Restaurants lose waiting staff's time to walking between kitchen and tables. They need an indoor, battery-powered robot that carries orders for up to three tables in one run, finds its own way among guests and chairs, and returns to its charger. Staff load it from either side and choose the table on the robot itself. Drinks get spilled on it, and floors are mopped around it. With the drive off, staff must be able to wheel it away by hand.

It is a middle-priced product, 800 a year, from a small contract factory that works metal and assembles by hand. Every mould or die has to earn its cost at that volume, and there is no automated assembly.

| Need | Target or limit |
|---|---|
| Payload | 50 kg: 20 kg on the lowest level, 15 kg on each other |
| Each level | at least 370 × 350 mm, 260 mm clear height |
| Highest level | at most 1,050 mm up |
| Overall size | at most 600 wide, 650 long, 1,400 mm high |
| Turning round | within a 750 mm aisle |
| Own mass | at most 60 kg |
| Speed | 1.2 m/s |
| Normal stop, laden, level floor | within 1 m |
| Floors | 10 mm sills, 5° ramps; 30 mm ground clearance |
| Running time | 7 h at 100 W average, 24 V |
| Misuse | 150 N, 105 mm off centre, on each upper level; 200 N backward push at 1.2 m height |
| Emergency stop | seen and reached from every side |
| Existing dock | sprung contacts on the centre line, 108 and 138 mm up; infrared beacon at 187 mm; the robot's contacts stand at least 12 mm clear of its body |

The designer's answer:

**What the floor asks of the drive**

I take 50 kg for the robot, so 100 kg laden. A 5° ramp pulls that back with 100 × 9.81 × sin 5° = 85 N. With about 20 N of rolling drag, the drive needs 105 N.

The 750 mm aisle settles where the driven wheels go. With them at the rear and castors only in front, the robot turns about a point some 150 mm behind its middle. The screen's lower edge, 308 mm ahead of the middle, then sweeps a circle of over 900 mm. With the wheels amid four castors the circle is about 650 mm.

That layout has a known fault. When the front castors stand on a 10 mm sill, the middle of a rigid chassis rises 5 mm and the tyres hang in the air. So the chassis stands on its four castors, and each wheel trails on a sprung rocker that lets it rise 10 mm and sink 8. The spring is squeezed 10 mm at 8.2 N/mm, which gives 82 N. With the weight of wheel and rocker the two tyres bear about 250 N.

The rocker's pivot lies 70 mm ahead of the axle and 63 mm over the floor. A forward pull F therefore adds 63/70 × F, or 0.9 F, to the tyres' load. Climbing forward at 105 N needs a grip of only 105/345 = 0.3. The price comes in braking and reversing, when the same lever unloads the tyres. A laden stop at 1 m/s² takes up to 100 N from tyres that then bear 160 N, a grip of 0.63. Backing up the ramp laden needs 0.68.

**Wheels and brakes**

Between a wheel's inner face and the battery tray there are about 70 mm, and the rocker takes 35 of them. That leaves no room for a motor and gearbox in line, so I put an outer-rotor motor inside the 165 mm wheel. It gives 6.5 N m rated and 18 peak. The ramp needs 105 × 0.0825 / 2 = 4.3 N m a wheel, and 1.2 m/s is 139 rpm against the motor's 200.

The sill is harder. A 60 mm castor wheel needs 1.12 times its load as push to climb 10 mm from rest. With the castors trailing, the laden front pair bears 0.57 of what the tyres leave, and the tyres take on 0.9 of their own pull. That comes to about 264 N on the pair and a push of 295 N, or 12 N m a wheel. That is inside the peak, but it needs a grip of about 0.57. The controller therefore takes sills with a run-up, at 0.3 m/s.

The wheel turns on a fixed C45 axle with a 6002 and a 6003 bearing; its leads leave through the hollow axle. Half the laden robot on one wheel, 490 N at 45 mm from the clamp, bends the flattened section at 70 MPa.

A slim spring-applied brake sits between each wheel and its rocker. Two of 5 N m hold 2 × 5 / 0.0825 = 121 N against the ramp's 85. In service they are released only while the drive relay's coil is live, so a stop, a tripped battery or the key turned off applies them. A "push" position on the key releases them for wheeling away.

**Shelves open on both sides**

Four corner posts would need eight brackets for the upper two levels and four sealed holes in the base's cover, twice what two columns need. A single rear column leaves the sides open, but the upper two levels' payload alone puts 294 N × 0.209 m = 62 N m on its root. Two columns, front and rear, keep the sides open and share the load.

Both are sawn from one aluminium extrusion, 108 × 24 mm. About 1.4 m a robot makes 1,100 m a year, over which the die must pay. The die then supplies what would otherwise be machined or welded: a 5.5 mm pad for the brackets' M5 threads and two ports for M6 screws in the ends.

The shelves are 3.42 mm aluminium sheet with bent end flanges, 334 mm apart. The upper two rest on bent steel brackets. An off-centre 150 N makes 15.8 N m; shared by two brackets with screws 28 mm apart, that is 280 N on an M4.

The screen's mast runs 88 mm down into the front column as a tongue, held by four M5 screws. A 200 N push 277 mm above the upper pair bends the two legs at 123 MPa, where the screw holes weaken them. 6061-T6 yields at about twice that.

**Base, covers and spills**

A 6.35 mm steel bottom plate keeps weight low and carries castors, rockers and battery. Posts lift a 3 mm middle plate for the electronics, and eight uprights lift an aluminium deck for the columns. Plates and brackets are laser-cut and bent, so they need no tools of their own.

The skirt is different. Thermoformed, it would need six lugs glued in, 4,800 a year, and every opening trimmed. I mould it in ABS with lugs, liner seat and camera openings in it. The deck rim, also moulded, is a closed lid over the electronics. The low shelf presses it down through foam rings at its twelve pillars, and rubber collars close it round the columns. The front column's mouth stands about 10 mm above the top shelf and is shut by a foam seal.

A lidar looks out of the slot between skirt and rim. Two depth cameras look through the skirt's front, one level and one tilted up for table tops. The head's harness runs inside the front column, entering through a 20 × 12 mm way that passes its plugs. Motor and brake leads keep slack for the rockers.

**Putting it together, and getting back in**

Wheels, rockers and castor bridges are built as modules and screwed to the bottom plate. The loaded middle plate closes down on the springs. Deck, columns, rim and the two lower shelves follow from above. The mast goes in next, because the top shelf's brackets then cover its screws; top shelf and head follow. The skirt and the battery come last, from below, and come off the same way. Fuses and boards are reached through windows in the deck once the low shelf is off and the rim is slid up.

**Against the brief**

- **Size:** met, at about 519 wide (600 allowed), 567 long (650) and 1,268 mm high (1,400). The turning circle is about 650 mm (750) and ground clearance 35 (30 needed).
- **Levels:** met. Each is 420 mm wide (370 needed) with about 391 mm (350) flat between the flanges' bends, and 296 mm (260) is clear even under the brackets. The highest surface is at 952 mm (1,050 allowed). Both sides are open.
- **Mass:** 50 kg by estimate, to be weighed.
- **Payload, off-centre load and push:** push missed, strength to be tested. The column roots are my concern. If the columns share the 200 N push, each root sees 96 N m over screw levers of only 10 and 8.5 mm, about 2.6 kN a screw. Threads and deck must be worked out for that before release. The push tips even the laden robot, whose rear castors touch the floor at most 169 mm behind its middle: 200 × 1.2 = 240 N m against 981 × 0.169 = 166.
- **Speed:** met, as 1.2 m/s takes 139 of the motor's rated 200 rpm.
- **Stopping:** 0.72 m at 1 m/s², to be tested for grip. Should the controller fail at an emergency stop, a timer alone would apply the brakes after 1.5 s, by which time the robot has run another 1.8 m. So a second processor on the control board hears the wheels' speed from both motor drivers, and applies the brakes once they have failed to slow for 0.2 s, or 0.24 m. The timer stays behind it. This too is to be tested, with the controller halted.
- **Sills and ramps:** to be tested, because both depend on grip. A forward stop down the ramp at 0.3 m/s² needs up to 115 / (250 − 0.9 × 115) = 0.79. Mopped tiles can't be relied on for that, so spring force and pivot height must be reworked with the larger base.
- **Running time:** narrowly missed. The pack holds 25.6 V × 30 Ah = 768 Wh. I keep a tenth back to release the brakes, which leaves 6.9 h at 100 W. The brakes alone take 28 W of that. With the hand release below, a twentieth is enough: 7.3 h. That is only 4% over the need, so the pack's true capacity must be measured. Ageing eats such a margin, so a larger pack or a lower holding current for the brakes has to be worked out.
- **Dock:** met. The contacts stand 14 mm (12 needed) clear of the skirt's widest edge, and the receiver faces the beacon.
- **Emergency stop:** met from the front and sides, not shown from the rear. The button on the right of the neck can be struck from the front and right, but is hidden from the left, so a second one sits there. They are wired in series, and either stops the robot. From behind, both face away across half a metre of shelf, whose load can hide them; if a trial confirms it, the rear column needs a third.
- **Wheeling away:** met with charge left, missed with a flat pack: the brakes must then be dragged at up to 121 N. They need a hand release, reached from outside, and the robot must refuse to drive while it is open. Its levers, its pull and the switch that reports it have still to be worked out.
- **Finding its way, choosing tables:** sensors and touch screen are drawn; the software isn't, and must be written and tested.
- **Spills and mopping:** to be tested. The brakes hang unsealed 40 mm over the floor, and need a guard if splashes reach them.
- **Cost:** not costed; the moulds weigh most. Each of them, and the die, must be shown to pay at 800 a year.

Stability is the main compromise of a tall, narrow robot. I estimate that a forward push of only 25 N at the head starts to lift the empty robot's rear castors. With the payload 100 mm forward of centre, braking at 1.06 m/s² does the same, hardly above the controller's limit. The spring-applied brakes can reach 121/100 = 1.21 m/s², so a stop by the second processor or the timer may lift them too. The castors must stand farther out in a larger base, worked out for ramp and brakes, with rockers that sink far enough to keep the tyres down at a ramp's foot. As 60 kg within 650 mm resist at most 589 × 0.325 = 191 N m, the head must also give way before the robot tips. The bumper is a switch and no buffer: a laden robot at full speed carries 72 J, far too much for its 16 mm. So the controller lets it drive only as fast as it can stop within what lidar and cameras see clear.

**Still too easy to tip**

The model that follows doesn't yet have the larger base, the rockers that sink farther and grip better, the head that gives way or the brakes' hand release. They all hold up its release.

design.py (build123d, millimetres) builds the pieces and their assembly, and ends with product, the parts list, where each made piece names the folder of its shop programs. Its other words: bodies: what moves as one, the first standing still; joins: how the copies of a body hold; joints: a tree, each at 0 in the pose drawn; stops: copies that meet at the end of a range; rolls: how it runs on the floor; springs: their two ends; cables: drawn only; order: each copy with the way it comes from, and how far; show: about six seconds of the product at work; along: threaded on before the wire is fixed; carries: the load of its use; yearly: how many are made in a year; spec: the ratings, loads, sizes and flows of such a product; drives: what moves each axis; tools: tool points with their payload; tolerances: datums, sizes and fits that matter, by piece. Part 1 of 4:

FILE: design.py
"""Restaurant delivery robot: two braked hub wheels on sprung rockers, four castors, three shelves on two columns, a screen head.

+y is forward, +x the robot's right, z up from the floor.
"""
from functools import cache
from math import asin, ceil, cos, degrees, hypot, radians, sin, sqrt, tan

from build123d import *


# ---------------------------------------------------------------- standards
PITCH = {3: 0.5, 4: 0.7, 5: 0.8, 6: 1.0}
TAP_DRILL = {3: 2.5, 4: 3.3, 5: 4.2, 6: 5.0}
CLEAR = {3: 3.4, 4: 4.5, 5: 5.5, 6: 6.6}
SINK = {4: 9.0, 5: 11.2, 6: 13.5}  # ISO 10642 heads
DRILL_POINT = 118
DRAFT = tan(radians(0.6))
BOSS_DRAFT = 1
LOW = (Align.CENTER, Align.CENTER, Align.MIN)
HIGH = (Align.CENTER, Align.CENTER, Align.MAX)
SIDES = (-1, 1)

# ---------------------------------------------------------------- plan of the base: four bowed sides, four round corners
HALF, SIDE_R, CORNER_R = 243, 1400, 130
BOW = SIDE_R - HALF
CORNER = (sqrt(2 * (SIDE_R - CORNER_R) ** 2 - BOW ** 2) - BOW) / 2
SIDE_ANGLE = degrees(asin(CORNER / (SIDE_R - CORNER_R)))
FRONT, LEFT, REAR, RIGHT = 0, 90, 180, 270

# ---------------------------------------------------------------- chassis
BOTTOM_T, BOTTOM_TOP, BOTTOM_INSET = 6.35, 45.5, 8
BOTTOM_Z = BOTTOM_TOP - BOTTOM_T
POST_D, POST_L, POST_THREAD = 16, 152, 15
POSTS = [(x * 196, y * 108) for x in SIDES for y in SIDES] + [(0, y * 164) for y in SIDES]
MIDDLE_T, MIDDLE_INSET, MIDDLE_Z = 3.04, 30, BOTTOM_TOP + POST_L
MIDDLE_TOP = MIDDLE_Z + MIDDLE_T
UPRIGHT_W, UPRIGHT_T, UPRIGHT_L, UPRIGHT_PITCH, UPRIGHT_THREAD, UPRIGHT_CROSS, UPRIGHT_Y = 25, 15, 49, 15, 14, 16, 146
PIVOT_UPRIGHT = (145, 40)  # leads the deck's load to a rocker's post
DECK_T, DECK_INSET, DECK_Z = 6.35, 6.5, MIDDLE_TOP + UPRIGHT_L
DECK_TOP = DECK_Z + DECK_T
DECK_PORT, WINDOW_ROOM, WINDOW_R = (-38, 70), 2, 6
BUSHING_HOLE = 26  # the plugs pass through the bushings
BUSHINGS = {"left": (-92, -24), "right": (92, -24), "battery": (45, -170), "cameras": (72, 138)}
EDGE_NOTCH = (12, 16, 4)  # the skirt's leads come up over the middle plate's edge
LOOP_W, LOOP_Z = 24, 92  # each hangs in a loop, so that the skirt can be let down with its fittings and unplugged outside

# ---------------------------------------------------------------- castors
CASTOR_X, CASTOR_Y = 126.5, 149
CASTOR_D, CASTOR_W, CASTOR_TREAD, CASTOR_TRAIL = 60, 54, 18.5, 20
CASTOR_H, CASTOR_PLATE, CASTOR_PLATE_T, CASTOR_PITCH, CASTOR_RACE, CASTOR_PIN = 79, 47, 2, 35, (30, 9), (8, 36)  # a stock top plate, screwed on from below
CASTORS = [(x * CASTOR_X, y * CASTOR_Y) for y in SIDES for x in SIDES]
CASTOR_HOLE = 120  # 4 clear of the swing
BRIDGE_T, BRIDGE_R, BRIDGE_W, BRIDGE_SPAN, BRIDGE_FOOT = 4.76, 6.35, 48, CASTOR_HOLE, 25
BRIDGE_SCREWS = [(x * 77, y * 13) for x in SIDES for y in SIDES]

# ---------------------------------------------------------------- hub wheel: z runs inward from its outer face
WHEEL_D, WHEEL_W, WHEEL_FACE, TYRE_SHOULDER = 165, 46, 203, 10
AXLE_Z, TOP_SPEED = WHEEL_D / 2, 1200
RIM_D, RIM_BORE, COVER_D, COVER_T, SPIGOT_L, SPIGOT_PLAY, COVER_CIRCLE, COVER_SCREWS, RIM_THREAD = 138, 122, 141, 4, 2, 0.04, 130, 6, 8
RIM_L = WHEEL_W - 2 * COVER_T
LEAD_IN = 0.5
OUTER_BEARING, OUTER_BEARING_Z, OUTER_BOSS, OUTER_RELIEF = (15, 32, 9, 20.4), 5, 40, (27, 4.5)  # 6002: bore, outside, width, inner ring
INNER_BEARING, INNER_BEARING_Z, INNER_BOSS = (17, 35, 10, 22.8), 35, 43  # 6003
BEARING_PRESS = 0.025  # the outer rings turn under the load, and stay tight when the motor is 40 degrees warm; the bearings have C3 play, as in motors
SHIM, END_PLAY = (15.06, 21, 1), 0.1  # DIN 988, picked to leave this play: each bearing is a positive stop one way
SEAL, SEAL_Z, SEAL_BOSS, SEAL_LIP, COVER_END = (17, 30, 7), 45.5, 42, 20, 54
STATOR_D, STATOR_BORE, STATOR_YOKE, STACK_Z, STACK_L, SLOTS, POLES, END_TURNS, AIR_GAP = 115, 72, 84, 11, 24, 27, 30, 4, 0.5
HUB_FLANGE, HUB_FLANGE_T, HUB_RECESS, HUB_END = 78, 2, 62, 29
AXLE_D, AXLE_COLLAR, AXLE_BORE, AXLE_BORE_Z, AXLE_FLATS, AXLE_PORT, AXLE_PORT_Z, AXLE_PRESS = 17, 21, 8, 30, 13, (13, 5), 35.5, 0.03
AXLE_SEAT = 16.99  # g5: the inner bearing's inner ring stands still under the load, and slides on by hand
AXLE_TRACK, AXLE_CONE, AXLE_STUB = 55, 3, 16  # past the seal's track a cone steps down, so that bearing and lip pass clear of the flats
LEADS = {"phase A": (2.2, -2.3, 0.9), "phase B": (2.2, 0, 2.6), "phase C": (2.2, 2.3, 0.9), "encoder": (3.2, 0, -2.1)}  # diameter and place in the axle's bore; a phase is one FEP core of 1.5 mm2
POTTING_L = 8
KEY, KEY_Z, KEY_SEAT, KEY_HUB = (5, 5, 12), 22, 3, 2.3  # DIN 6885 A
ENCODER_D, ENCODER_L, READER_THREAD, READER_SCREWS = 50, 5, 6, [(x * 11, -24) for x in SIDES]

# ---------------------------------------------------------------- brake: spring-applied, between wheel and rocker, in the wheel's z
BRAKE_D, BRAKE_BORE, BRAKE_Z, BRAKE_PLATE, BRAKE_DISC, BRAKE_GAP = 84, 47, 47.5, 2, (64, 3.8), 0.1
BRAKE_DISC_Z = BRAKE_Z + BRAKE_PLATE + BRAKE_GAP
BRAKE_SQUARE, BRAKE_SQUARE_Z, BRAKE_PLAY = 36, 49, 0.2  # the disc floats on a square of the inner cover's boss
BRAKE_CIRCLE, BRAKE_TURN, BRAKE_THREAD = 76, 18, 12

# ---------------------------------------------------------------- suspension
# The chassis stands on its four castors. Each hub wheel trails on a rocker, which a spring presses down: the tyres bear 250 N, and more as they pull.
ROCKER_X, PIVOT_Y, PIVOT_Z = 117.5, 70, 63
PIVOTS = [(s * ROCKER_X, PIVOT_Y) for s in SIDES]
BUMP, DROOP = 8.5, 6.3  # degrees: the wheel rises 10 and sinks 8
ROCKER_W, ROCKER_H, ROCKER_Z, ROCKER_TAIL, ROCKER_NOSE = 35, 50, 52, -55, 84
ROCKER_TOP = ROCKER_Z + ROCKER_H
STEP_Y, STEP_H, GROOVE_W, CAP_THREAD = 26, 27, AXLE_STUB + 0.2, 14  # the underside is cut away for cap and lower buffer
PIVOT_POST, PIVOT_DOWELS, DOWEL, DOWEL_SEAT, DOWEL_HOLE = (20, 32), [(s * 5, s * 11) for s in SIDES], (4, 12), (3.98, 7), 4.1  # the dowels set the wheel's toe
PIN_D, PIN_PLAY, PIN_PRESS, PIN_SEAT, PIN_HEAD, PIN_L = 12, 0.03, 0.03, 6, (16, 3), ROCKER_W + 3.5
CLIP_GROOVE, CLIP_Z = (11.5, 1.1), ROCKER_W + 0.2  # DIN 471
BUSH_D, BUSH_L, BUSH_FLANGE, BUSH_WALL, BUSH_PLAY = 14, 9, 20, 1, 0.3  # ISO 3547; their ends stay 4 apart in the post
FORK_W, FORK_Y, FORK_R = PIVOT_POST[0] + 2 * BUSH_WALL + BUSH_PLAY, 41, 8.5
FLATS_Z = WHEEL_FACE - ROCKER_X - ROCKER_W / 2
CAP_W, CAP_L, CAP_T, CAP_PITCH = 30, 42, 10, 28
AXLE_END = FLATS_Z + CAP_W
BUFFER_D, BUFFER_H, BUFFER_STUD, BUFFER_Y = 20, 20, 10, -44  # one over the tail meets the stop post, one under it the bottom plate
STOP_POSTS, STOP_POST_L = [(s * ROCKER_X, -35) for s in SIDES], 58
SPRING_D, SPRING_WIRE, SPRING_COILS, SPRING_FREE = 30, 3.5, 10, 108.5  # 8.2 N/mm, 82 N as fitted
SPRING_SEATS, SPRING_POCKET, SEAT_D, SEAT_L, SEAT_CONE = [(s * ROCKER_X, 0) for s in SIDES], (31, 3), 22, 15, (18, 11)
SPRING_Z = ROCKER_TOP - SPRING_POCKET[1]
SPRING_L = MIDDLE_Z - SPRING_Z
WHEEL_SLOT, BRAKE_NOTCH, AXLE_NOTCH = (151, 208, 168), (132, 170, 92), (102, 160, 54)  # from x, to x, length: wheel, brake, axle and cap come out downward

# ---------------------------------------------------------------- battery: it is unplugged from below and comes out downward with its tray
BATTERY = (170, 176, 140)
BATTERY_PLUG, BATTERY_NOSE, BATTERY_PLUG_AT = (11, 26, 18), (9, 22, 8), (51, 22)  # XT90(2+2): two power and two data contacts
BAY_T, BAY_R, BAY_PLAY, PAD_T, TRAY_WALL, STRAP_W, STRAP_FOOT = 1.52, 1.6, 1, 3, 60, 70, 23
BATTERY_Z = BOTTOM_Z + PAD_T
STRAP_RISE = BATTERY_Z + BATTERY[2] + PAD_T - BOTTOM_TOP
BAY_OPENING, FINGER_NOTCH = (BATTERY[0] + 8, BATTERY[1] + 4), (32, 60)
STRAP_SCREWS, TRAY_SCREWS = ([(x * a, y * b) for x in SIDES for y in SIDES] for a, b in ((12, 103), (26, 100)))
TRAY_PAD, PAD_R, TRAY_L, TONGUE_W = (160, 160), 5, 166, 70
STRAP_PAD, STRAP_PAD_T, STRAP_PAD_Y = (60, 30), 4.5, 65  # drawn free: the battery squeezes them by a third

# ---------------------------------------------------------------- skirt and what it carries
WALL = 3
SKIRT_Z, SKIRT_TOP, SKIRT_OUT, REBATE_INSET = 35, 218, 1, 2.2
LINER_T, LINER_INSET, LINER_LIP = 2.5, 28, (4, 1.5, 3)  # the lip under the flange keeps the skirt's top in shape: inset, thickness, depth
FLANGE_Z = SKIRT_TOP - LINER_T
# The skirt hangs under the middle plate by six lugs, screwed from below, and comes off downward with bumper, contacts and sensors
LUG_W, LUG_INSET, LUG_SCREW, LUG_RIB, EAR, EAR_INSET = 20, 18, 12, (1.8, 20), (28, 36, 7), 5
PASS_ROOM, PASS_R = 2, 4  # round each lug and fitting, in the bottom plate's edge
WELL_D, WELL_BORE, WELL_HOLE, WELL_FLOOR = 14, 9, 5, 3
PORT_D, PORT_Z, SIDE_PORT_Y, FRONT_PORT_X, SENSOR_L = 14, 187.5, 123, 82, 22
KEY_X, LAMP_Z, LAMP_HOLE = 119, 202, 5
PORT_HOLE, SWITCH_HOLE = 9 / 16 * 25.4, 41 / 64 * 25.4  # stock drills for M14 and 16 mm panel fittings
CONTACT_W, CONTACT_T, CONTACT_OUT, CONTACT_R, CONTACT_PITCH, CONTACT_THREAD, CONTACT_Z = 32, 8, 15, 6, 18, 9.5, (108, 138)
CONTACT_SLEEVE, SLEEVE_HOLE = (4.2, 6, WALL), 6.2  # the terminals are clamped on brass, not on the plastic
CAMERA, CAMERA_Y, CAMERA_Z, CAMERA_PITCH = (90, 25, 25), 210, 105, 45
CAMERA_TILT, CAMERA_KNEE, CAMERA_TAB = 35, 123, 14  # a second camera looks up for table tops and trays, from 6 to 64 degrees
CAMERA_OPENINGS = [(CAMERA_Z, (92, 26, 12)), (161, (104, 44, 6))]
PANE, PANE_T, PANE_Z = (118, 105), 1, 137.5
BRACKET_T, BRACKET_R = 1.9, 2
CAMERA_FOOT, CAMERA_SCREWS = (70, 28), [(x * 22, 192) for x in SIDES]
BUMPER_TOP, BUMPER_OUT, BUMPER_SHOULDER, BUMPER_WALL, BUMPER_END, BUMPER_RAKE, BUMPER_HOLLOW = 72, 16, 60, 2.5, 27, 37, 84
BUMPER_ROUND, BUMPER_END_ROUND = 14, 10
CARRIER_T, CARRIER_H, CARRIER_Z, CARRIER_END, STRIP_END, TAIL_SLOT = 2, 20, 36, 2.2, 3.9, (6, 52)  # the ends in degrees along the sides
CARRIER_SCREW_Z, STRIP_Z, STRIP_H, STRIP_T, STRIP_LEAD_X, STRIP_LEAD_D = 43, 47.5, 7, 6.5, 50, 4
BUMPER_SPACER, BUMPER_HOLE = (4.3, 7, 2), 7  # the carrier squeezes the rubber by a fifth, until it stops on the spacers
PAD_ANGLE, PAD_W, LINER_FRONT = 21, 32, 158.5
LIDAR_Y, LIDAR_W, LIDAR_BASE, LIDAR_D, LIDAR_H, LIDAR_PITCH = 202, 56, 17, 46, 41, 44

# ---------------------------------------------------------------- rim, columns, shelves
SPACER_L = 25
SHELF_Z, SHELF_PITCH = DECK_TOP + SPACER_L, 334
LEVELS = [SHELF_Z + k * SHELF_PITCH for k in range(3)]
RIM_Z, RIM_WIDEST, RIM_SHOULDER, RIM_TOP, RIM_INSET, RIM_BEVEL = 247, 252, 274.5, SHELF_Z - 2, 1.5, 4
# The rim is a closed lid over the electronics: the low shelf presses it down through a foam ring round each pillar, and a rubber collar seals each column.
RIM_TUBE, PILLAR_SEAL = (10, 14), (9, 20, 3)  # the rings are drawn free: the shelf squeezes them by a third
COLUMN_SEAL_T, COLUMN_SEAL_GRIP, COLUMN_SEAL_RIM = 1.5, 0.3, (6, 2)
SHELF_W, SHELF_L, SHELF_T, SHELF_CORNER, SHELF_R = 420, 400, 3.42, 55, 4.5
SHELF_BREAK = 0.3  # the shelves' cut edges are broken by this much before they are coated
FLANGE_L, FLANGE_H, FLANGE_Y, FLANGE_HOLE, FLANGE_HOLE_X, FLANGE_HOLE_Z = 264, 15, 203.5, 4, 121, 10.5
RELIEF_W = 3.5  # a slot beside each flange frees its bend
SPACERS = [(x * a, y * b) for a, b in ((88, 152), (198, 38)) for x in SIDES for y in SIDES]
COLUMN_Y, COLUMN_W, COLUMN_T, COLUMN_EDGE, COLUMN_ROUND = 209, 108, 24, 3, 18
NECK_Z = 962  # the front column rises 10 over the top shelf, so that a spill doesn't reach its mouth
COLUMN_L, HEAD_COLUMN_L = LEVELS[2] - DECK_TOP, NECK_Z - DECK_TOP
COLUMN_WALL, COLUMN_PAD, SCREW_PORT, SCREW_PORT_BOSS, COLUMN_THREAD = 2.5, (54, 5.5), (39.5, 10), 13, 16
FOOT_W, FOOT_L, FOOT_H, FOOT_BOLT_X, FOOT_BOLT_Z = 82, 40, 17, 23, 8.5
HARNESS_WAY = (20, 12, 3.5)  # open below in column and foot: the head's harness is laid in with its plugs on
FOOT_DECK_SCREWS = [(x * 33, 184) for x in SIDES]
FOOT_SHELF_SCREWS = [(x * 15, 180) for x in SIDES]
GUSSET_W, GUSSET_L, GUSSET_H, GUSSET_TIP, GUSSET_BACK, GUSSET_T, GUSSET_R = 58, 55, 34, 9, 46, 2.66, 2.7
GUSSET_SHELF_SCREWS = [(-14, 184), (14, 184), (0, 165)]
GUSSET_COLUMN_SCREWS = [(-14, 15), (14, 15), (0, 26)]  # across, and below the shelf
CLINCH_HOLE = 5.4
COLUMN_CAP_T = 3

# ---------------------------------------------------------------- head
HEAD_W, HEAD_L, HEAD_R, HEAD_TILT, HEAD_CENTRE, HEAD_WALL = 266, 204, 50, 26, (250.5, 1171), 2.5
NECK_SEAM, CHIN_KNEE, FLARE = 1.4, (235, 1060), 2.2
NECK_SEAL_T, NECK_SEAL_GRIP, LEAD_SLOT, LEAD_Y = 2, 0.2, (17, 4.6), 224  # drawn free, the shell squeezes it by 30 %; it shuts the column round mast and leads
SCREEN = Plane((0, *HEAD_CENTRE), x_dir=(-1, 0, 0), z_dir=(0, cos(radians(HEAD_TILT)), sin(radians(HEAD_TILT))))  # y runs up the screen
BEZEL_T, BEZEL_EDGE = 16, 3
GLASS, GLASS_R, GLASS_T, LCD, LCD_FLOOR, BEZEL_WINDOW, MIC_AT, MIC_HOLE = (240, 160), 14, 1.2, (229, 149), 8, (150, 100), (0, -90), 1.5
BEZEL_RIB_X, BEZEL_RIB_Y = (123.3, 128.5), 35
GRILLE_Z, GRILLE, GRILLE_STEP, GRILLE_HOLE = 1135, (21, 18), (3.5, 3), 2.4
HATCH, HATCH_Z, HATCH_R, HATCH_GAP = (60, 72), 1004, 4, 0.5
HATCH_RIBS = (-31, 17.5)  # a thumb on the lower end tips the hatch out over the lower rib
STOP_AT, STOP_TURN, STOP_TILT = (69, 253, 1045), 60, 2  # a stop button faces to each side at hand height, so that one is seen and struck from anywhere
STOP_BOSS = (31, 38, 75)  # width, depth and rise: its ends are lost in the flare
MAST_T, MAST_FRONT, MAST_W, MAST_L, MAST_GAP = 12.7, 225.6, 64, 267, (32, 123)
MAST_BACK = MAST_FRONT - MAST_T
# The mast's legs run on into the column as a milled tongue, which four screws draw against the pad; their heads lie behind the top bracket
TONGUE_L, TONGUE_BACK = 88, COLUMN_Y + COLUMN_PAD[1]
MAST_SCREWS = [(x * 22.5, LEVELS[2] - below) for x in SIDES for below in (6, 27)]
MAST_WINDOW, MAST_WINDOW_Z, LEG_X, NECK_SCREW_Z, NECK_POST = (32, 40), 1185, 23.5, NECK_Z + 8, 5
SPEAKER_W, SPEAKER_CUT, SPEAKER_PITCH, SPEAKER_FLANGE = 40, 35, 33, 2
FRAME_W, FRAME_FACE, FRAME_LOW, FRAME_TAB, FRAME_SCREW_X, FRAME_SCREW_Z = 190, -4, -62, 18, 22, (1096, 1220)
FRAME_HIGH = (HEAD_CENTRE[0] + (FRAME_FACE + BRACKET_R) * cos(radians(HEAD_TILT)) - MAST_FRONT - BRACKET_R - BRACKET_T) / sin(radians(HEAD_TILT))
FRAME_PORT, FRAME_PORT_AT = (20, 56), (64, -12)
# The bezel, with its screen, hangs on two shoulder screws by keyholes, and two screws below the glass lock it.
BEZEL_SCREWS, BEZEL_HANGERS, FRAME_EAR = [(x * 68, -88.5) for x in SIDES], [(x * 86, 34) for x in SIDES], (18, 7)
HANGER, KEYHOLE, KEYHOLE_SLIDE, KEYHOLE_WELL, KEYHOLE_FLOOR = ((5.5, 3), (8.5, 2.4)), (5.9, 9.4), 8, (10.5, 15.5), 2.9  # DIN 923 M4 x 3
WASHER = (4.3, 9, 0.8)  # ISO 7089 M4
HANGER_Z = FRAME_FACE + WASHER[2]  # a washer seats each shoulder over the clinch nut's hole
SCREW_CAP = (9.8, 4)
CHIN_SCREWS, CHIN_WELL, FRAME_WING = [(x * 45, 261) for x in SIDES], 80, (110, 19)  # two wells under the chin tie the shell to the frame
DISPLAY_BOARD, DISPLAY_Y, DISPLAY_POST = (90, 64), -9, 5
DISPLAY_SCREWS = [(x * 41, y * 28 + DISPLAY_Y) for x in SIDES for y in SIDES]

# ---------------------------------------------------------------- electronics on the middle plate
VOLTS = 24
BOARD_T, BOARD_CORNER, BOARD_HOLE, BOARD_MARGIN, STANDOFF_L, STANDOFF_D = 1.6, 3, 3.2, 5, 10, 4.2
BOARD_Z = MIDDLE_Z + STANDOFF_L
POWER_BOARD, POWER_AT = (150, 100), (0, -82)
DRIVER_BOARD, DRIVER_AT = (90, 76), [(x * 135, -88) for x in SIDES]
CONTROL_BOARD, CONTROL_AT = (100, 70), (-112, 104)
POWER_PLUGS = {"battery": (38, -41), "charger": (56, -24), "key": (-48, -42), "left drive": (-66, -12), "right drive": (66, 6),
               "stop": (-55, 42), "control": (-30, 42), "head": (20, 42), "computer": (45, 42), "left brake": (-24, -43), "right brake": (67, 18)}
DRIVER_PLUGS = {"supply": (-36, 8), "phases": (6, 29.5), "encoder": (23, -31), "bus": (-19, -31.5)}
PEG_D, PEG_AT = 3, (10.87, 3.175)  # of the Mega-Fit motor plug
CONTROL_PLUGS = {"power": (26, -29), "left bus": (-28, -29), "right bus": (-2, -29), "battery": (-29, -19), "computer": (42, -3), "dock": (-43, -12), "bumper": (-43, 8),
                 "sonar 1": (-30, 29), "sonar 2": (-11, 29), "sonar 3": (8, 29), "sonar 4": (27, 29)}
COMPUTER, COMPUTER_AT, COMPUTER_FLANGE, COMPUTER_STRAP, COMPUTER_PITCH = (110, 100, 36), (52, 62), (132, 100, 2), 20, (122, 80)
SOCKETS, SOCKET_DEEP = {"lidar": (-33, 50, 9), "level camera": (12, 50, 21), "upward camera": (28, 50, 21), "control": (-55, 30, 14), "head": (-55, 4, 14), "power": (-10, -50, 14)}, 6.5


# ================================================================ shared features
def profile(*points):
    """A half section (r, z) to revolve about Z."""
    with BuildSketch(Plane.XZ) as section:
        with BuildLine():
            Polyline(*points, close=True)
        make_face()
    return section.sketch


def drilled(d, depth):
    """A blind hole down from z = 0, with the drill's point."""
    with BuildPart() as hole:
        revolve(profile((0, 0), (d / 2, 0), (d / 2, -depth), (0, -depth - d / 2 / tan(radians(DRILL_POINT / 2)))), Axis.Z)
    return hole.part


def drill_depth(size, depth):
    return depth + 2 * PITCH[size]


def tapped(size, depth):
    """A blind metric thread down from z = 0."""
    with BuildPart() as hole:
        add(drilled(TAP_DRILL[size], drill_depth(size, depth)))
        Cylinder(size / 2, depth, align=HIGH)
    return hole.part


def facing(origin, way, x_dir=None):
    """A place whose z points along way."""
    return Plane(origin=Vector(origin), x_dir=x_dir, z_dir=way).location


def fold(edge, flange, width, t, r, angle=90):
    """A bend and the flange after it. edge: amid the sheet's edge, y outward, z to the inside of the bend. Gives the metal, and the flange's own plane."""
    pivot = Axis(edge.from_local_coords((0, 0, r)), edge.x_dir)
    after = edge * Pos(0, r * sin(radians(angle)), r - r * cos(radians(angle))) * Rot(X=angle)
    with BuildPart() as metal:
        with BuildSketch(edge * Rot(X=90)):
            Rectangle(width, t, align=(Align.CENTER, Align.MAX))
        revolve(axis=pivot, revolution_arc=angle)
        extrude(after * flange, -t)
    return metal.part, Plane(after)


def refold(flange, length, t):
    """The far edge of a flange, for a bend the other way."""
    return Plane(flange * Pos(0, length, -t) * Rot(Y=180))


def tab(width, length, corner=3):
    with BuildSketch() as outline:
        Rectangle(width, length, align=(Align.CENTER, Align.MIN))
        if corner:
            fillet(outline.vertices().group_by(Axis.Y)[-1], corner)
    return outline.sketch


def rounded(width, length, r, z=0):
    with BuildSketch(Plane.XY.offset(z)) as outline:
        RectangleRounded(width, length, r)
    return outline.sketch


def grid(width, length, at=(0, 0)):
    return [(at[0] + x * width / 2, at[1] + y * length / 2) for x in SIDES for y in SIDES]


def both_ends(spots):
    return [(x * s, y * s) for s in (1, -1) for x, y in spots]


def plan(out, z=0):
    """The base's outline, moved out by so much."""
    with BuildSketch(Plane.XY.offset(z)) as outline:
        with BuildLine():
            for side in (FRONT, LEFT, REAR, RIGHT):
                CenterArc(Vector(-BOW, 0).rotate(Axis.Z, side), SIDE_R + out, side - SIDE_ANGLE, 2 * SIDE_ANGLE)
                CenterArc(Vector(CORNER, CORNER).rotate(Axis.Z, side), CORNER_R + out, side + SIDE_ANGLE, 90 - 2 * SIDE_ANGLE)
        make_face()
    return outline.sketch


def drum(*rows):
    """A solid through the base's outline at rows of (out, z)."""
    with BuildPart() as body:
        loft([plan(out, z) for out, z in rows], ruled=True)
    return body.part


def skirt_out(z):
    return SKIRT_OUT - (z - SKIRT_Z) * DRAFT


def round_base(side, angle, out, z):
    """A place on the outline, where it faces angle degrees off that side's middle; z points outward, y up."""
    centre, r = ((0, -BOW), SIDE_R) if abs(angle) <= SIDE_ANGLE else ((CORNER if angle > 0 else -CORNER, CORNER), CORNER_R)
    way = Vector(sin(radians(angle)), cos(radians(angle)), 0)
    return Rot(Z=side) * facing(Vector(*centre, z) + way * (r + out), way, (-way.Y, way.X, 0))


def standing(side, angle, out, z=0):
    """The same place with z up and y inward."""
    return round_base(side, angle, out, z) * Rot(X=-90)


def angle_at(along):
    sine = abs(along) / SIDE_R if abs(along) / SIDE_R <= sin(radians(SIDE_ANGLE)) else (abs(along) - CORNER) / CORNER_R
    return degrees(asin(sine)) * (1 if along > 0 else -1)


def on_skirt(side, angle, z):
    return round_base(side, angle, skirt_out(z), z) * Rot(X=-degrees(DRAFT))


def wall_radius(angle):
    return CORNER_R if abs(angle) > SIDE_ANGLE else SIDE_R


def inside_skirt(place, d, r=CORNER_R):
    """Where a flat ring of diameter d bears on the hollow inside of the wall; z points inward."""
    return place * Pos(Z=-WALL - d ** 2 / 8 / (r - WALL)) * Rot(X=180)


def d_section(width, depth, back_r, front_r):
    """The section of columns and neck: flat at y = 0, rounded towards +y."""
    with BuildSketch() as section:
        Rectangle(width, depth, align=(Align.CENTER, Align.MIN))
        fillet(section.vertices().group_by(Axis.Y)[-1], front_r)
        fillet(section.vertices().group_by(Axis.Y)[0], back_r)
    return section.sketch


def board_holes(size, at=(0, 0)):
    return grid(size[0] - 2 * BOARD_MARGIN, size[1] - 2 * BOARD_MARGIN, at)


def xy(place):
    return place.position.X, place.position.Y


# ---------------------------------------------------------------- places that several pieces share
PAD_DEPTH = LINER_INSET + PAD_W ** 2 / 8 / (CORNER_R - LINER_INSET)
PAD_SCREW_Z = DECK_Z - UPRIGHT_CROSS
PAD_ANGLES = [(side, s * PAD_ANGLE) for side in (LEFT, RIGHT) for s in SIDES]
PADS = [round_base(side, angle, -PAD_DEPTH - (PAD_SCREW_Z - SKIRT_TOP) * DRAFT, PAD_SCREW_Z) for side, angle in PAD_ANGLES]
UPRIGHTS = [standing(side, angle, -PAD_DEPTH - (DECK_Z - SKIRT_TOP) * DRAFT - LINER_T - UPRIGHT_T / 2, MIDDLE_TOP) for side, angle in PAD_ANGLES]
UPRIGHTS += [Pos(0, s * UPRIGHT_Y, MIDDLE_TOP) for s in SIDES] + [Pos(s * PIVOT_UPRIGHT[0], PIVOT_UPRIGHT[1], MIDDLE_TOP) * Rot(Z=90) for s in SIDES]
UPRIGHT_SCREWS = [xy(place * Pos(s * UPRIGHT_PITCH / 2)) for place in UPRIGHTS for s in SIDES]
LUGS = [standing(side, angle, 0) for side, angle in ((FRONT, 45), (LEFT, 45), (REAR, 45), (RIGHT, 45), (LEFT, 0), (RIGHT, 0))]
LUG_SCREWS = [xy(place * Pos(Y=LUG_SCREW)) for place in LUGS]
SONAR_ANGLES = [(side, angle_at(along)) for side, along in ((LEFT, SIDE_PORT_Y), (FRONT, -FRONT_PORT_X), (FRONT, FRONT_PORT_X), (RIGHT, -SIDE_PORT_Y))]
SONARS = [on_skirt(side, angle, PORT_Z) for side, angle in SONAR_ANGLES]
LOOPS = [standing(side, angle_at(along), -MIDDLE_INSET) for side, along in (
    (LEFT, SIDE_PORT_Y - LOOP_W), (FRONT, -FRONT_PORT_X - LOOP_W), (FRONT, FRONT_PORT_X + LOOP_W), (RIGHT, LOOP_W - SIDE_PORT_Y), (REAR, LOOP_W), (REAR, KEY_X - LOOP_W))]
FITTING_ROOM = SENSOR_L + PASS_ROOM
PASSES = [(place, LUG_W + 2 * PASS_ROOM, LUG_INSET + PASS_ROOM) for place in LUGS]  # place, width and inset of the notches in the bottom plate's edge
PASSES += [(standing(side, angle, 0), PORT_D + 4 * PASS_ROOM, FITTING_ROOM) for side, angle in SONAR_ANGLES + [(FRONT, angle_at(-STRIP_LEAD_X))]]
PASSES += [(standing(REAR, 0, 0), CONTACT_W + 2 * PASS_ROOM, FITTING_ROOM), (standing(REAR, angle_at(KEY_X), 0), CONTACT_W, CASTOR_D)]  # the key switch's opens into a castor's hole
DOCK_PORT = on_skirt(REAR, 0, PORT_Z)
KEY_PORT, LAMP_PORT = (on_skirt(REAR, angle_at(KEY_X), z) for z in (PORT_Z, LAMP_Z))
CONTACTS = [on_skirt(REAR, 0, z) for z in CONTACT_Z]
CONTACT_SCREWS = [place * Pos(s * CONTACT_PITCH / 2) for place in CONTACTS for s in SIDES]
BUMPER_ANGLES = [(FRONT, 0), (FRONT, -45), (FRONT, 45), (LEFT, 4.8), (RIGHT, -4.8), (LEFT, 2.6), (RIGHT, -2.6)]
BUMPER_SCREWS = [on_skirt(side, angle, CARRIER_SCREW_Z) for side, angle in BUMPER_ANGLES]
STRIP_LEAD = on_skirt(FRONT, angle_at(-STRIP_LEAD_X), STRIP_Z + STRIP_H / 2)
CARRIER_IN = SKIRT_OUT + BUMPER_SPACER[2]
CAMERAS = [facing((0, CAMERA_Y, CAMERA_Z), (0, 1, 0), (1, 0, 0)),
           Pos(0, CAMERA_Y - BRACKET_T - BRACKET_R, CAMERA_KNEE) * Rot(X=CAMERA_TILT) * facing((0, BRACKET_T + BRACKET_R, CAMERA_TAB / 2), (0, 1, 0), (1, 0, 0))]
CASTOR_TAPS = grid(CASTOR_PITCH, CASTOR_PITCH)
DOWELS = [(x + u, y + v) for x, y in PIVOTS for u, v in PIVOT_DOWELS]
BRIDGE_TAPS = [(x + u, y + v) for x, y in CASTORS for u, v in BRIDGE_SCREWS]
BOTTOM_TAPS = {5: BRIDGE_TAPS + CAMERA_SCREWS, 4: STRAP_SCREWS + TRAY_SCREWS}
FOOT_PILLARS = both_ends(FOOT_SHELF_SCREWS)
STANDOFFS = board_holes(POWER_BOARD, POWER_AT) + [p for at in DRIVER_AT for p in board_holes(DRIVER_BOARD, at)] + board_holes(CONTROL_BOARD, CONTROL_AT)
LIDAR_SCREWS = grid(LIDAR_PITCH, LIDAR_PITCH, (0, LIDAR_Y))
COMPUTER_SCREWS = grid(*COMPUTER_PITCH, COMPUTER_AT)
SCREW_PORTS = [(s * SCREW_PORT[0], COLUMN_Y + SCREW_PORT[1]) for s in SIDES]
COLUMN_TAPS = [(s * FOOT_BOLT_X, FOOT_BOLT_Z) for s in SIDES] + [(x, level - DECK_TOP - below) for level in LEVELS[1:] for x, below in GUSSET_COLUMN_SCREWS]
COVER_HOLES = [(COVER_CIRCLE / 2 * cos(radians(a)), COVER_CIRCLE / 2 * sin(radians(a))) for a in range(0, 360, 360 // COVER_SCREWS)]
BRAKE_TAPS = [xy(Rot(Z=-BRAKE_TURN) * Pos(s * BRAKE_CIRCLE / 2)) for s in SIDES]  # one behind the axle and above it, one ahead and below
MAST_TAPS = {3: [(s * LEG_X, NECK_SCREW_Z) for s in SIDES] + grid(SPEAKER_PITCH, SPEAKER_PITCH, (0, GRILLE_Z)),
             4: [(s * FRAME_SCREW_X, z) for z in FRAME_SCREW_Z for s in SIDES], 5: MAST_SCREWS}
MAGNETS = [(s * LEG_X, HATCH_Z) for s in SIDES]


# ================================================================ chassis
def make_bottom_plate():
    with BuildPart() as plate:
        with BuildSketch():
            add(plan(-BOTTOM_INSET))
            with Locations(*CASTORS):
                Circle(CASTOR_HOLE / 2, mode=Mode.SUBTRACT)
            for place, width, inset in PASSES:
                with Locations(place):
                    add(tab(width, inset, PASS_R), mode=Mode.SUBTRACT)
            for (start, end, length), r in ((WHEEL_SLOT, 15), (BRAKE_NOTCH, 3), (AXLE_NOTCH, 3)):
                with GridLocations(start + end, 0, 2, 1):
                    RectangleRounded(end - start, length, r, mode=Mode.SUBTRACT)
            RectangleRounded(*BAY_OPENING, 10, mode=Mode.SUBTRACT)
            with Locations((BATTERY_PLUG_AT[0], -BAY_OPENING[1] / 2)):
                RectangleRounded(*FINGER_NOTCH, 10, mode=Mode.SUBTRACT)
            for size, spots in (*BOTTOM_TAPS.items(), (CLEAR[6], POSTS + PIVOTS), (DOWEL_HOLE, DOWELS)):
                with Locations(*spots):
                    Circle(size / 2, mode=Mode.SUBTRACT)
        extrude(amount=BOTTOM_T)
    return plate.part


def make_middle_plate():
    with BuildPart() as plate:
        with BuildSketch():
            add(plan(-MIDDLE_INSET))
            with Locations(*(place * Pos(Y=EAR_INSET + EAR[1] / 2) for place in LUGS)):  # ears that carry the skirt
                RectangleRounded(*EAR)
            with Locations((0, LIDAR_Y)):
                RectangleRounded(LIDAR_W + 4, LIDAR_W + 4, 7)
            with Locations(*LOOPS):
                RectangleRounded(*EDGE_NOTCH, mode=Mode.SUBTRACT)
            with Locations(*BUSHINGS.values()):
                Circle(BUSHING_HOLE / 2, mode=Mode.SUBTRACT)
            for spots, d in ((POSTS + PIVOTS + STOP_POSTS + SPRING_SEATS, CLEAR[6]), (UPRIGHT_SCREWS, CLEAR[5]), (COMPUTER_SCREWS + LIDAR_SCREWS, 3), (STANDOFFS, STANDOFF_D), (LUG_SCREWS, CLINCH_HOLE)):
                with Locations(*spots):
                    Circle(d / 2, mode=Mode.SUBTRACT)
        extrude(amount=MIDDLE_T)
    return plate.part


def make_deck_plate():
    with BuildPart() as plate:
        with BuildSketch():
            add(plan(-DECK_INSET))
            for at, size in ((POWER_AT, POWER_BOARD), *((at, DRIVER_BOARD) for at in DRIVER_AT), (CONTROL_AT, CONTROL_BOARD), (COMPUTER_AT, COMPUTER_FLANGE)):
                with Locations(at):  # fuses, plugs and boards are reached here once the low shelf is off and the rim is slid up the columns
                    RectangleRounded(size[0] + 2 * WINDOW_ROOM, size[1] + 2 * WINDOW_ROOM, WINDOW_R, mode=Mode.SUBTRACT)
            for spots, d in (([DECK_PORT], BUSHING_HOLE), (UPRIGHT_SCREWS, CLEAR[5]), (SPACERS, 4)):
                with Locations(*spots):
                    Circle(d / 2, mode=Mode.SUBTRACT)
        extrude(amount=DECK_T)
        with Locations(*(facing(spot, (0, 0, -1)) for spot in both_ends(SCREW_PORTS + FOOT_DECK_SCREWS))):
            CounterSinkHole(CLEAR[6] / 2, SINK[6] / 2, DECK_T, 90)
    return plate.part


def post(length):
    with BuildPart() as bar:
        Cylinder(POST_D / 2, length, align=LOW)
        chamfer(bar.edges().filter_by(GeomType.CIRCLE), LEAD_IN)
        with Locations(Pos(Z=length), Rot(X=180)):
            add(tapped(6, POST_THREAD), mode=Mode.SUBTRACT)
    return bar.part


def make_post():
    return post(POST_L)


def make_stop_post():
    return post(STOP_POST_L)


def make_upright():
    with BuildPart() as upright:
        Box(UPRIGHT_W, UPRIGHT_T, UPRIGHT_L, align=LOW)
        with Locations(Pos(Z=UPRIGHT_L), Rot(X=180)):
            with GridLocations(UPRIGHT_PITCH, 0, 2, 1):
                add(tapped(5, UPRIGHT_THREAD), mode=Mode.SUBTRACT)
        with Locations(*(facing((0, 0, z), (0, 1, 0)) for z in (UPRIGHT_CROSS, UPRIGHT_L - UPRIGHT_CROSS))):  # M4, two so that it fits either way up
            Cylinder(4 / 2, UPRIGHT_T, mode=Mode.SUBTRACT)
    return upright.part


def hat(width, span, rise, foot, t, r):
    """A hat of sheet along x: its feet stand on z = 0, its top's underside lies at rise."""
    leg = rise - t - 2 * r
    with BuildPart() as sheet:
        with Locations((0, 0, rise)):
            Box(span - 2 * r, width, t, align=LOW)
        for s in SIDES:
            metal, side = fold(Plane((s * (span / 2 - r), 0, rise), (0, s, 0), (0, 0, -1)), tab(width, leg, 0), width, t, r)
            add(metal)
            add(fold(refold(side, leg, t), tab(width, foot - t - r), width, t, r)[0])
    return sheet.part


def make_castor_bridge():
    with BuildPart() as bridge:
        add(hat(BRIDGE_W, BRIDGE_SPAN, CASTOR_H - BOTTOM_TOP, BRIDGE_FOOT, BRIDGE_T, BRIDGE_R))
        with Locations(*CASTOR_TAPS):  # M4
            Hole(4 / 2)
        with Locations(*BRIDGE_SCREWS):
            Hole(CLEAR[5] / 2)
    return bridge.part


def make_battery_tray():
    half = BATTERY[0] / 2 + BAY_PLAY - BAY_R
    with BuildPart() as tray:
        with BuildSketch():
            Rectangle(2 * half, TRAY_L)
            RectangleRounded(TONGUE_W, BATTERY[1] + 2 * (BAY_PLAY + STRAP_FOOT), 3)
            with Locations(*TRAY_SCREWS):
                Circle(CLEAR[4] / 2, mode=Mode.SUBTRACT)
        extrude(amount=BAY_T)
        for s in SIDES:
            add(fold(Plane((s * half, 0, BAY_T), (0, -s, 0), (0, 0, 1)), tab(TRAY_L, TRAY_WALL, 8), TRAY_L, BAY_T, BAY_R)[0])
    return tray.part


def make_battery_strap():
    with BuildPart() as strap:
        add(hat(STRAP_W, BATTERY[1] + 2 * BAY_PLAY, STRAP_RISE, STRAP_FOOT, BAY_T, BAY_R), rotation=(0, 0, 90))
        with Locations(*STRAP_SCREWS):
            Hole(CLEAR[4] / 2, 2 * BAY_T)
    return strap.part


def pad(size, t):
    with BuildPart() as sheet:
        extrude(rounded(*size, PAD_R), t)
    return sheet.part


def make_tray_pad():
    return pad(TRAY_PAD, PAD_T)


def make_strap_pad():
    return pad(STRAP_PAD, STRAP_PAD_T)


def make_camera_bracket():
    width, foot = CAMERA_FOOT
    root, rise = CAMERA_Y - BRACKET_T - BRACKET_R, CAMERA_KNEE - BOTTOM_TOP - BRACKET_T - BRACKET_R
    with BuildPart() as bracket:
        with BuildSketch():
            with Locations(Pos(0, root) * Rot(Z=180)):
                add(tab(width, foot))
            with Locations(*CAMERA_SCREWS):
                Circle(CLEAR[5] / 2, mode=Mode.SUBTRACT)
        extrude(amount=BRACKET_T)
        metal, web = fold(Plane((0, root, BRACKET_T)), tab(width, rise, 0), width, BRACKET_T, BRACKET_R)
        add(metal)
        add(fold(Plane(web * Pos(0, rise)), tab(width, CAMERA_TAB), width, BRACKET_T, BRACKET_R, CAMERA_TILT)[0])
        with Locations(*(Pos(Z=-BOTTOM_TOP) * place * Pos(s * CAMERA_PITCH / 2) for place in CAMERAS for s in SIDES)):
            Hole(CLEAR[3] / 2, BRACKET_T)
    return bracket.part


# ================================================================ suspension
def make_rocker():
    """Its underside lies on z = 0, the wheel's axle crosses it at y = 0."""
    axle = AXLE_Z - ROCKER_Z
    with BuildPart() as rocker:
        with BuildSketch():
            with Locations((0, ROCKER_TAIL)):
                Rectangle(ROCKER_W, ROCKER_NOSE - ROCKER_TAIL, align=LOW[1:])
            with Locations(Pos(0, ROCKER_NOSE) * Rot(Z=180)):  # the fork that takes the post
                add(tab(FORK_W, ROCKER_NOSE - FORK_Y, FORK_R), mode=Mode.SUBTRACT)
        extrude(amount=ROCKER_H)
        with Locations((0, STEP_Y)):
            Box(ROCKER_W, STEP_Y - ROCKER_TAIL, STEP_H, align=(Align.CENTER, Align.MAX, Align.MIN), mode=Mode.SUBTRACT)
        Box(ROCKER_W, GROOVE_W, axle + AXLE_FLATS / 2, align=LOW, mode=Mode.SUBTRACT)  # takes the axle's upper flat
        with Locations(*(facing((s * ROCKER_W / 2, PIVOT_Y, PIVOT_Z - ROCKER_Z), (s, 0, 0)) for s in SIDES)):
            CounterSinkHole(PIN_D / 2, PIN_D / 2 + LEAD_IN, ROCKER_W / 2, 90)
        with Locations(*(facing((0, y, axle + z), (1, 0, 0)) for y, z in BRAKE_TAPS)):
            Hole(CLEAR[4] / 2)
        with Locations((0, 0, ROCKER_H)):
            Cylinder(SPRING_POCKET[0] / 2, SPRING_POCKET[1], align=HIGH, mode=Mode.SUBTRACT)
        with Locations((0, BUFFER_Y)):  # M6, for both buffers
            Hole(6 / 2)
        with Locations(*(facing((0, s * CAP_PITCH / 2, STEP_H), (0, 0, -1)) for s in SIDES)):
            add(tapped(6, CAP_THREAD), mode=Mode.SUBTRACT)
    return rocker.part


SEAT_OUTLINE = [(SEAT_CONE[0] / 2, SEAT_L), (SEAT_D / 2, SEAT_L - SEAT_CONE[1]), (SEAT_D / 2, 0)]


def make_spring_seat():
    """It hangs under the middle plate, in the spring's upper end; tapped M6."""
    with BuildPart() as seat:
        revolve(profile((6 / 2, SEAT_L), *SEAT_OUTLINE, (6 / 2, 0)), Axis.Z)
    return seat.part


def make_pivot_post():
    with BuildPart() as bar:
        Box(*PIVOT_POST, POST_L, align=LOW)
        with Locations(*(facing((s * PIVOT_POST[0] / 2, 0, PIVOT_Z - BOTTOM_TOP), (s, 0, 0)) for s in SIDES)):
            CounterSinkHole(BUSH_D / 2, BUSH_D / 2 + BUSH_WALL, PIVOT_POST[0] / 2, 90)
        with Locations(Pos(Z=POST_L), Rot(X=180)):
            add(tapped(6, POST_THREAD), mode=Mode.SUBTRACT)
        with Locations(*(facing(spot, (0, 0, -1)) for spot in PIVOT_DOWELS)):
            add(drilled(DOWEL_SEAT[0], DOWEL_SEAT[1] + 1), mode=Mode.SUBTRACT)
    return bar.part


PIN_R, PIN_SEAT_R = (PIN_D - PIN_PLAY) / 2, (PIN_D + PIN_PRESS) / 2
PIN_OUTLINE = [(PIN_R - LEAD_IN, PIN_L), (PIN_R, PIN_L - LEAD_IN), (PIN_R, PIN_SEAT), (PIN_SEAT_R, PIN_SEAT), (PIN_SEAT_R, 0), (PIN_HEAD[0] / 2, 0)]


def make_pivot_pin():
    """The seat under its head is tight in the rocker's cheek, so it turns only in the bushes."""
    with BuildPart() as pin:
        revolve(profile((0, PIN_L), *PIN_OUTLINE, (PIN_HEAD[0] / 2, -PIN_HEAD[1]), (0, -PIN_HEAD[1])), Axis.Z)
        with Locations((0, 0, CLIP_Z)):
            add(ring(CLIP_GROOVE[0], PIN_HEAD[0], CLIP_GROOVE[1]), mode=Mode.SUBTRACT)
    return pin.part


def make_axle_cap():
    with BuildPart() as cap:
        Box(CAP_W, CAP_L, CAP_T, align=HIGH)
        with GridLocations(0, CAP_PITCH, 1, 2):
            Hole(CLEAR[6] / 2)
    return cap.part


def ring(bore, d, length):
    with BuildPart() as tube:
        with BuildSketch():
            Circle(d / 2)
            Circle(bore / 2, mode=Mode.SUBTRACT)
        extrude(amount=length)
    return tube.part


def make_spring():
    return ring(SPRING_D - 2 * SPRING_WIRE, SPRING_D, SPRING_L)


# ================================================================ hub wheel
C = LEAD_IN
SPIGOT_R = (RIM_BORE - SPIGOT_PLAY) / 2
OUTER_END = OUTER_BEARING_Z + OUTER_BEARING[2]
AXLE_START, AXLE_STEP = OUTER_BEARING_Z, OUTER_END + SHIM[2] + END_PLAY
AXLE_OUTLINE = [(OUTER_BEARING[0] / 2 - C, AXLE_START), (OUTER_BEARING[0] / 2, AXLE_START + C), (OUTER_BEARING[0] / 2, AXLE_STEP),
                (AXLE_D / 2 - 0.3, AXLE_STEP), ((AXLE_D + AXLE_PRESS) / 2, AXLE_STEP + 0.8), ((AXLE_D + AXLE_PRESS) / 2, HUB_END),
                (AXLE_COLLAR / 2, HUB_END), (AXLE_COLLAR / 2, INNER_BEARING_Z), (AXLE_SEAT / 2, INNER_BEARING_Z), (AXLE_SEAT / 2, AXLE_TRACK),
                (AXLE_STUB / 2, AXLE_TRACK + AXLE_CONE), (AXLE_STUB / 2, AXLE_END - 2), (AXLE_STUB / 2 - 0.8, AXLE_END)]
HUB_OUTLINE = [(HUB_FLANGE / 2, STACK_Z - HUB_FLANGE_T), (HUB_FLANGE / 2, STACK_Z), (STATOR_BORE / 2 - 0.02, STACK_Z), (STATOR_BORE / 2 - 0.02, HUB_END - C), (STATOR_BORE / 2 - C, HUB_END)]
HUB_INLINE = [(AXLE_D / 2 + 0.8, HUB_END), (AXLE_D / 2, HUB_END - 0.8), (AXLE_D / 2, AXLE_STEP), (HUB_RECESS / 2, AXLE_STEP), (HUB_RECESS / 2, STACK_Z - HUB_FLANGE_T)]
OUTER_OUTLINE = [(COVER_D / 2 - C, 0), (COVER_D / 2, C), (COVER_D / 2, COVER_T), (SPIGOT_R, COVER_T), (SPIGOT_R, COVER_T + SPIGOT_L - C), (SPIGOT_R - C, COVER_T + SPIGOT_L),
                 (OUTER_BOSS / 2, COVER_T + SPIGOT_L), (OUTER_BOSS / 2, OUTER_END)]
OUTER_SEAT_R, INNER_SEAT_R = ((bearing[1] - BEARING_PRESS) / 2 for bearing in (OUTER_BEARING, INNER_BEARING))

OUTER_INLINE = [(OUTER_SEAT_R + C, OUTER_END), (OUTER_SEAT_R, OUTER_END - C), (OUTER_SEAT_R, OUTER_BEARING_Z),
                (OUTER_RELIEF[0] / 2, OUTER_BEARING_Z), (OUTER_RELIEF[0] / 2, OUTER_RELIEF[1]), (0, OUTER_RELIEF[1])]
INNER_FACE = WHEEL_W - COVER_T
INNER_OUTLINE = [(INNER_BOSS / 2 - C, INNER_BEARING_Z), (INNER_BOSS / 2, INNER_BEARING_Z + C), (INNER_BOSS / 2, INNER_FACE - SPIGOT_L), (SPIGOT_R - C, INNER_FACE - SPIGOT_L),
                 (SPIGOT_R, INNER_FACE - SPIGOT_L + C), (SPIGOT_R, INNER_FACE), (COVER_D / 2, INNER_FACE), (COVER_D / 2, WHEEL_W - C), (COVER_D / 2 - C, WHEEL_W),
                 (SEAL_BOSS / 2 + 1, WHEEL_W), (SEAL_BOSS / 2, WHEEL_W + 1), (SEAL_BOSS / 2, COVER_END - C), (SEAL_BOSS / 2 - C, COVER_END)]
INNER_SEAT = INNER_BEARING_Z + INNER_BEARING[2]
INNER_INLINE = [(SEAL_LIP / 2, COVER_END), (SEAL_LIP / 2, SEAL_Z + SEAL[2]), (SEAL[1] / 2, SEAL_Z + SEAL[2]), (SEAL[1] / 2, INNER_SEAT + C), (SEAL[1] / 2 + C, INNER_SEAT),
                (INNER_SEAT_R, INNER_SEAT), (INNER_SEAT_R, INNER_BEARING_Z + C), (INNER_SEAT_R + C, INNER_BEARING_Z)]


def make_axle():
    with BuildPart() as axle:
        revolve(profile((0, AXLE_START), *AXLE_OUTLINE, (0, AXLE_END)), Axis.Z)
        with Locations((0, 0, AXLE_END)):  # the leads run out through this bore
            add(drilled(AXLE_BORE, AXLE_END - AXLE_BORE_Z), mode=Mode.SUBTRACT)
            with GridLocations(0, AXLE_FLATS + AXLE_D, 1, 2):
                Box(AXLE_D, AXLE_D, AXLE_END - FLATS_Z, align=HIGH, mode=Mode.SUBTRACT)
        with BuildSketch(facing((0, 0, AXLE_PORT_Z), (0, 1, 0), (0, 0, 1))):  # and come in through this slot
            SlotOverall(*AXLE_PORT)
        extrude(amount=AXLE_COLLAR, both=True, mode=Mode.SUBTRACT)
        with BuildSketch(facing((0, AXLE_D / 2 - KEY_SEAT, KEY_Z), (0, 1, 0), (0, 0, 1))):
            SlotOverall(KEY[2], KEY[0])
        extrude(amount=KEY[1], mode=Mode.SUBTRACT)
    return axle.part


def make_stator_hub():
    with BuildPart() as hub:
        revolve(profile(*HUB_OUTLINE, *HUB_INLINE), Axis.Z)
        Box(KEY[0], AXLE_D / 2 + KEY_HUB, HUB_END, align=(Align.CENTER, Align.MIN, Align.MIN), mode=Mode.SUBTRACT)
        with Locations(*((x, y, HUB_END) for x, y in READER_SCREWS)):
            add(tapped(3, READER_THREAD), mode=Mode.SUBTRACT)
    return hub.part


def make_wheel_rim():
    with BuildPart() as rim:
        add(ring(RIM_BORE, RIM_D, RIM_L))
        chamfer(rim.edges().filter_by(GeomType.CIRCLE), LEAD_IN)
        with Locations(Pos(Z=RIM_L), Rot(X=180)):
            with Locations(*COVER_HOLES):
                add(tapped(4, RIM_THREAD), mode=Mode.SUBTRACT)
    return rim.part


def make_outer_cover():
    with BuildPart() as cover:
        revolve(profile((0, 0), *OUTER_OUTLINE, *OUTER_INLINE), Axis.Z)
        with Locations(*(facing(spot, (0, 0, -1)) for spot in COVER_HOLES)):
            CounterSinkHole(CLEAR[4] / 2, SINK[4] / 2, COVER_T, 90)
    return cover.part


def make_inner_cover():
    with BuildPart() as cover:
        revolve(profile(*INNER_OUTLINE, *INNER_INLINE), Axis.Z)
        with BuildSketch(Plane.XY.offset(BRAKE_SQUARE_Z)):  # four flats drive the brake's disc
            Circle(SEAL_BOSS)
            Rectangle(BRAKE_SQUARE, BRAKE_SQUARE, mode=Mode.SUBTRACT)
        extrude(amount=COVER_END - BRAKE_SQUARE_Z, mode=Mode.SUBTRACT)
        with Locations(*((x, y, WHEEL_W) for x, y in COVER_HOLES)):
            CounterSinkHole(CLEAR[4] / 2, SINK[4] / 2, COVER_T, 90)
    return cover.part


def make_tyre():
    with BuildPart() as tyre:
        add(ring(RIM_D + 0.1, WHEEL_D, WHEEL_W))
        fillet(tyre.edges().filter_by(GeomType.CIRCLE).group_by(SortBy.RADIUS)[-1], TYRE_SHOULDER)
        with Locations((0, 0, 0), (0, 0, WHEEL_W - COVER_T)):  # the covers' rims hold it from both sides
            Cylinder(COVER_D / 2 + 1, COVER_T, align=LOW, mode=Mode.SUBTRACT)
    return tyre.part


# ================================================================ covers of the base
def well(top, floor):
    """A cored boss that hangs from top and ends at floor: its metal, and the room for the screw."""
    with BuildPart() as boss:
        with BuildSketch(Plane.XY.offset(floor)):
            Circle(WELL_D / 2)
        extrude(amount=top - floor, taper=-BOSS_DRAFT)
    with BuildPart() as room:
        with BuildSketch(Plane.XY.offset(floor + WELL_FLOOR)):
            Circle(WELL_BORE / 2)
        extrude(amount=top - floor, taper=-BOSS_DRAFT)
        with Locations((0, 0, floor)):
            Cylinder(WELL_HOLE / 2, WELL_FLOOR, align=LOW)
    return boss.part, room.part


def camera_openings():
    with BuildPart() as openings:
        for z, size in CAMERA_OPENINGS:
            with BuildSketch(facing((0, HALF - 10, z), (0, 1, 0), (1, 0, 0))):
                RectangleRounded(*size)
            extrude(amount=20, taper=-BOSS_DRAFT)
    return openings.part


SKIRT_HOLES = [(SONARS + [DOCK_PORT], PORT_HOLE), ([KEY_PORT], SWITCH_HOLE), ([LAMP_PORT], LAMP_HOLE), (CONTACT_SCREWS, SLEEVE_HOLE), (BUMPER_SCREWS, CLEAR[4]), ([STRIP_LEAD], STRIP_LEAD_D)]


def skirt_core(out=0):
    """The room inside the skirt, up to the lugs' tops."""
    return drum((SKIRT_OUT - WALL + out, SKIRT_Z), (skirt_out(MIDDLE_Z) - WALL + out, MIDDLE_Z))


def lug():
    """It reaches inward along y from within the wall, with a rib under each edge."""
    root, (rib, drop), under = -skirt_out(MIDDLE_Z) + 1, LUG_RIB, MIDDLE_Z - WALL
    with BuildPart() as bracket:
        with BuildSketch(Plane.XY.offset(under)):
            with Locations((0, root)):
                add(tab(LUG_W, LUG_INSET - root, 1))
        extrude(amount=WALL)
        for s in SIDES:
            loft([Pos(s * (LUG_W - rib - 1) / 2, root, z) * tab(t, reach, 0) for t, reach, z in ((rib, LUG_INSET - root - 1, under), (rib - 0.4, 1, under - drop))], ruled=True)
        with Locations((0, LUG_SCREW, MIDDLE_Z)):
            Hole(WELL_HOLE / 2, WALL)
    return bracket.part


@cache
def moulded_skirt():
    """Its inside is parted at the lugs' tops: nothing above them stands in from the wall."""
    waist = skirt_out(MIDDLE_Z) - WALL
    with BuildPart() as skirt:
        add(drum((SKIRT_OUT, SKIRT_Z), (skirt_out(SKIRT_TOP), SKIRT_TOP)))
        add(skirt_core(), mode=Mode.SUBTRACT)
        add(drum((waist, MIDDLE_Z), (waist + (FLANGE_Z - MIDDLE_Z) * DRAFT, FLANGE_Z)), mode=Mode.SUBTRACT)
        add(drum((-REBATE_INSET, FLANGE_Z), (0.1 - REBATE_INSET, SKIRT_TOP)), mode=Mode.SUBTRACT)  # the liner lies in this rebate
        with Locations(*LUGS):
            add(lug())
        add(camera_openings(), mode=Mode.SUBTRACT)
    return skirt.part


def make_skirt():
    with BuildPart() as skirt:
        add(moulded_skirt())
        for places, d in SKIRT_HOLES:
            with Locations(*places):
                Hole(d / 2, 2 * WALL)
    return skirt.part


def liner_plan(inward, z):
    """The slot's back wall: the base's outline set in, cut off flat at the front for the lidar, with a flat pad at four of the uprights."""
    with BuildSketch(Plane.XY.offset(z)) as outline:
        add(plan(-LINER_INSET - inward))
        with Locations((0, LINER_FRONT - inward)):
            Rectangle(2 * HALF, HALF, align=LOW[1:], mode=Mode.SUBTRACT)
        with Locations(*(standing(side, angle, -PAD_DEPTH - inward) for side, angle in PAD_ANGLES)):
            Rectangle(2 * PAD_W, 10, align=HIGH[1:], mode=Mode.SUBTRACT)
    return outline.sketch


def liner_core(inward, low, high):
    with BuildPart() as core:
        loft([liner_plan(inward + (z - SKIRT_TOP) * DRAFT, z) for z in (low, high)], ruled=True)
    return core.part
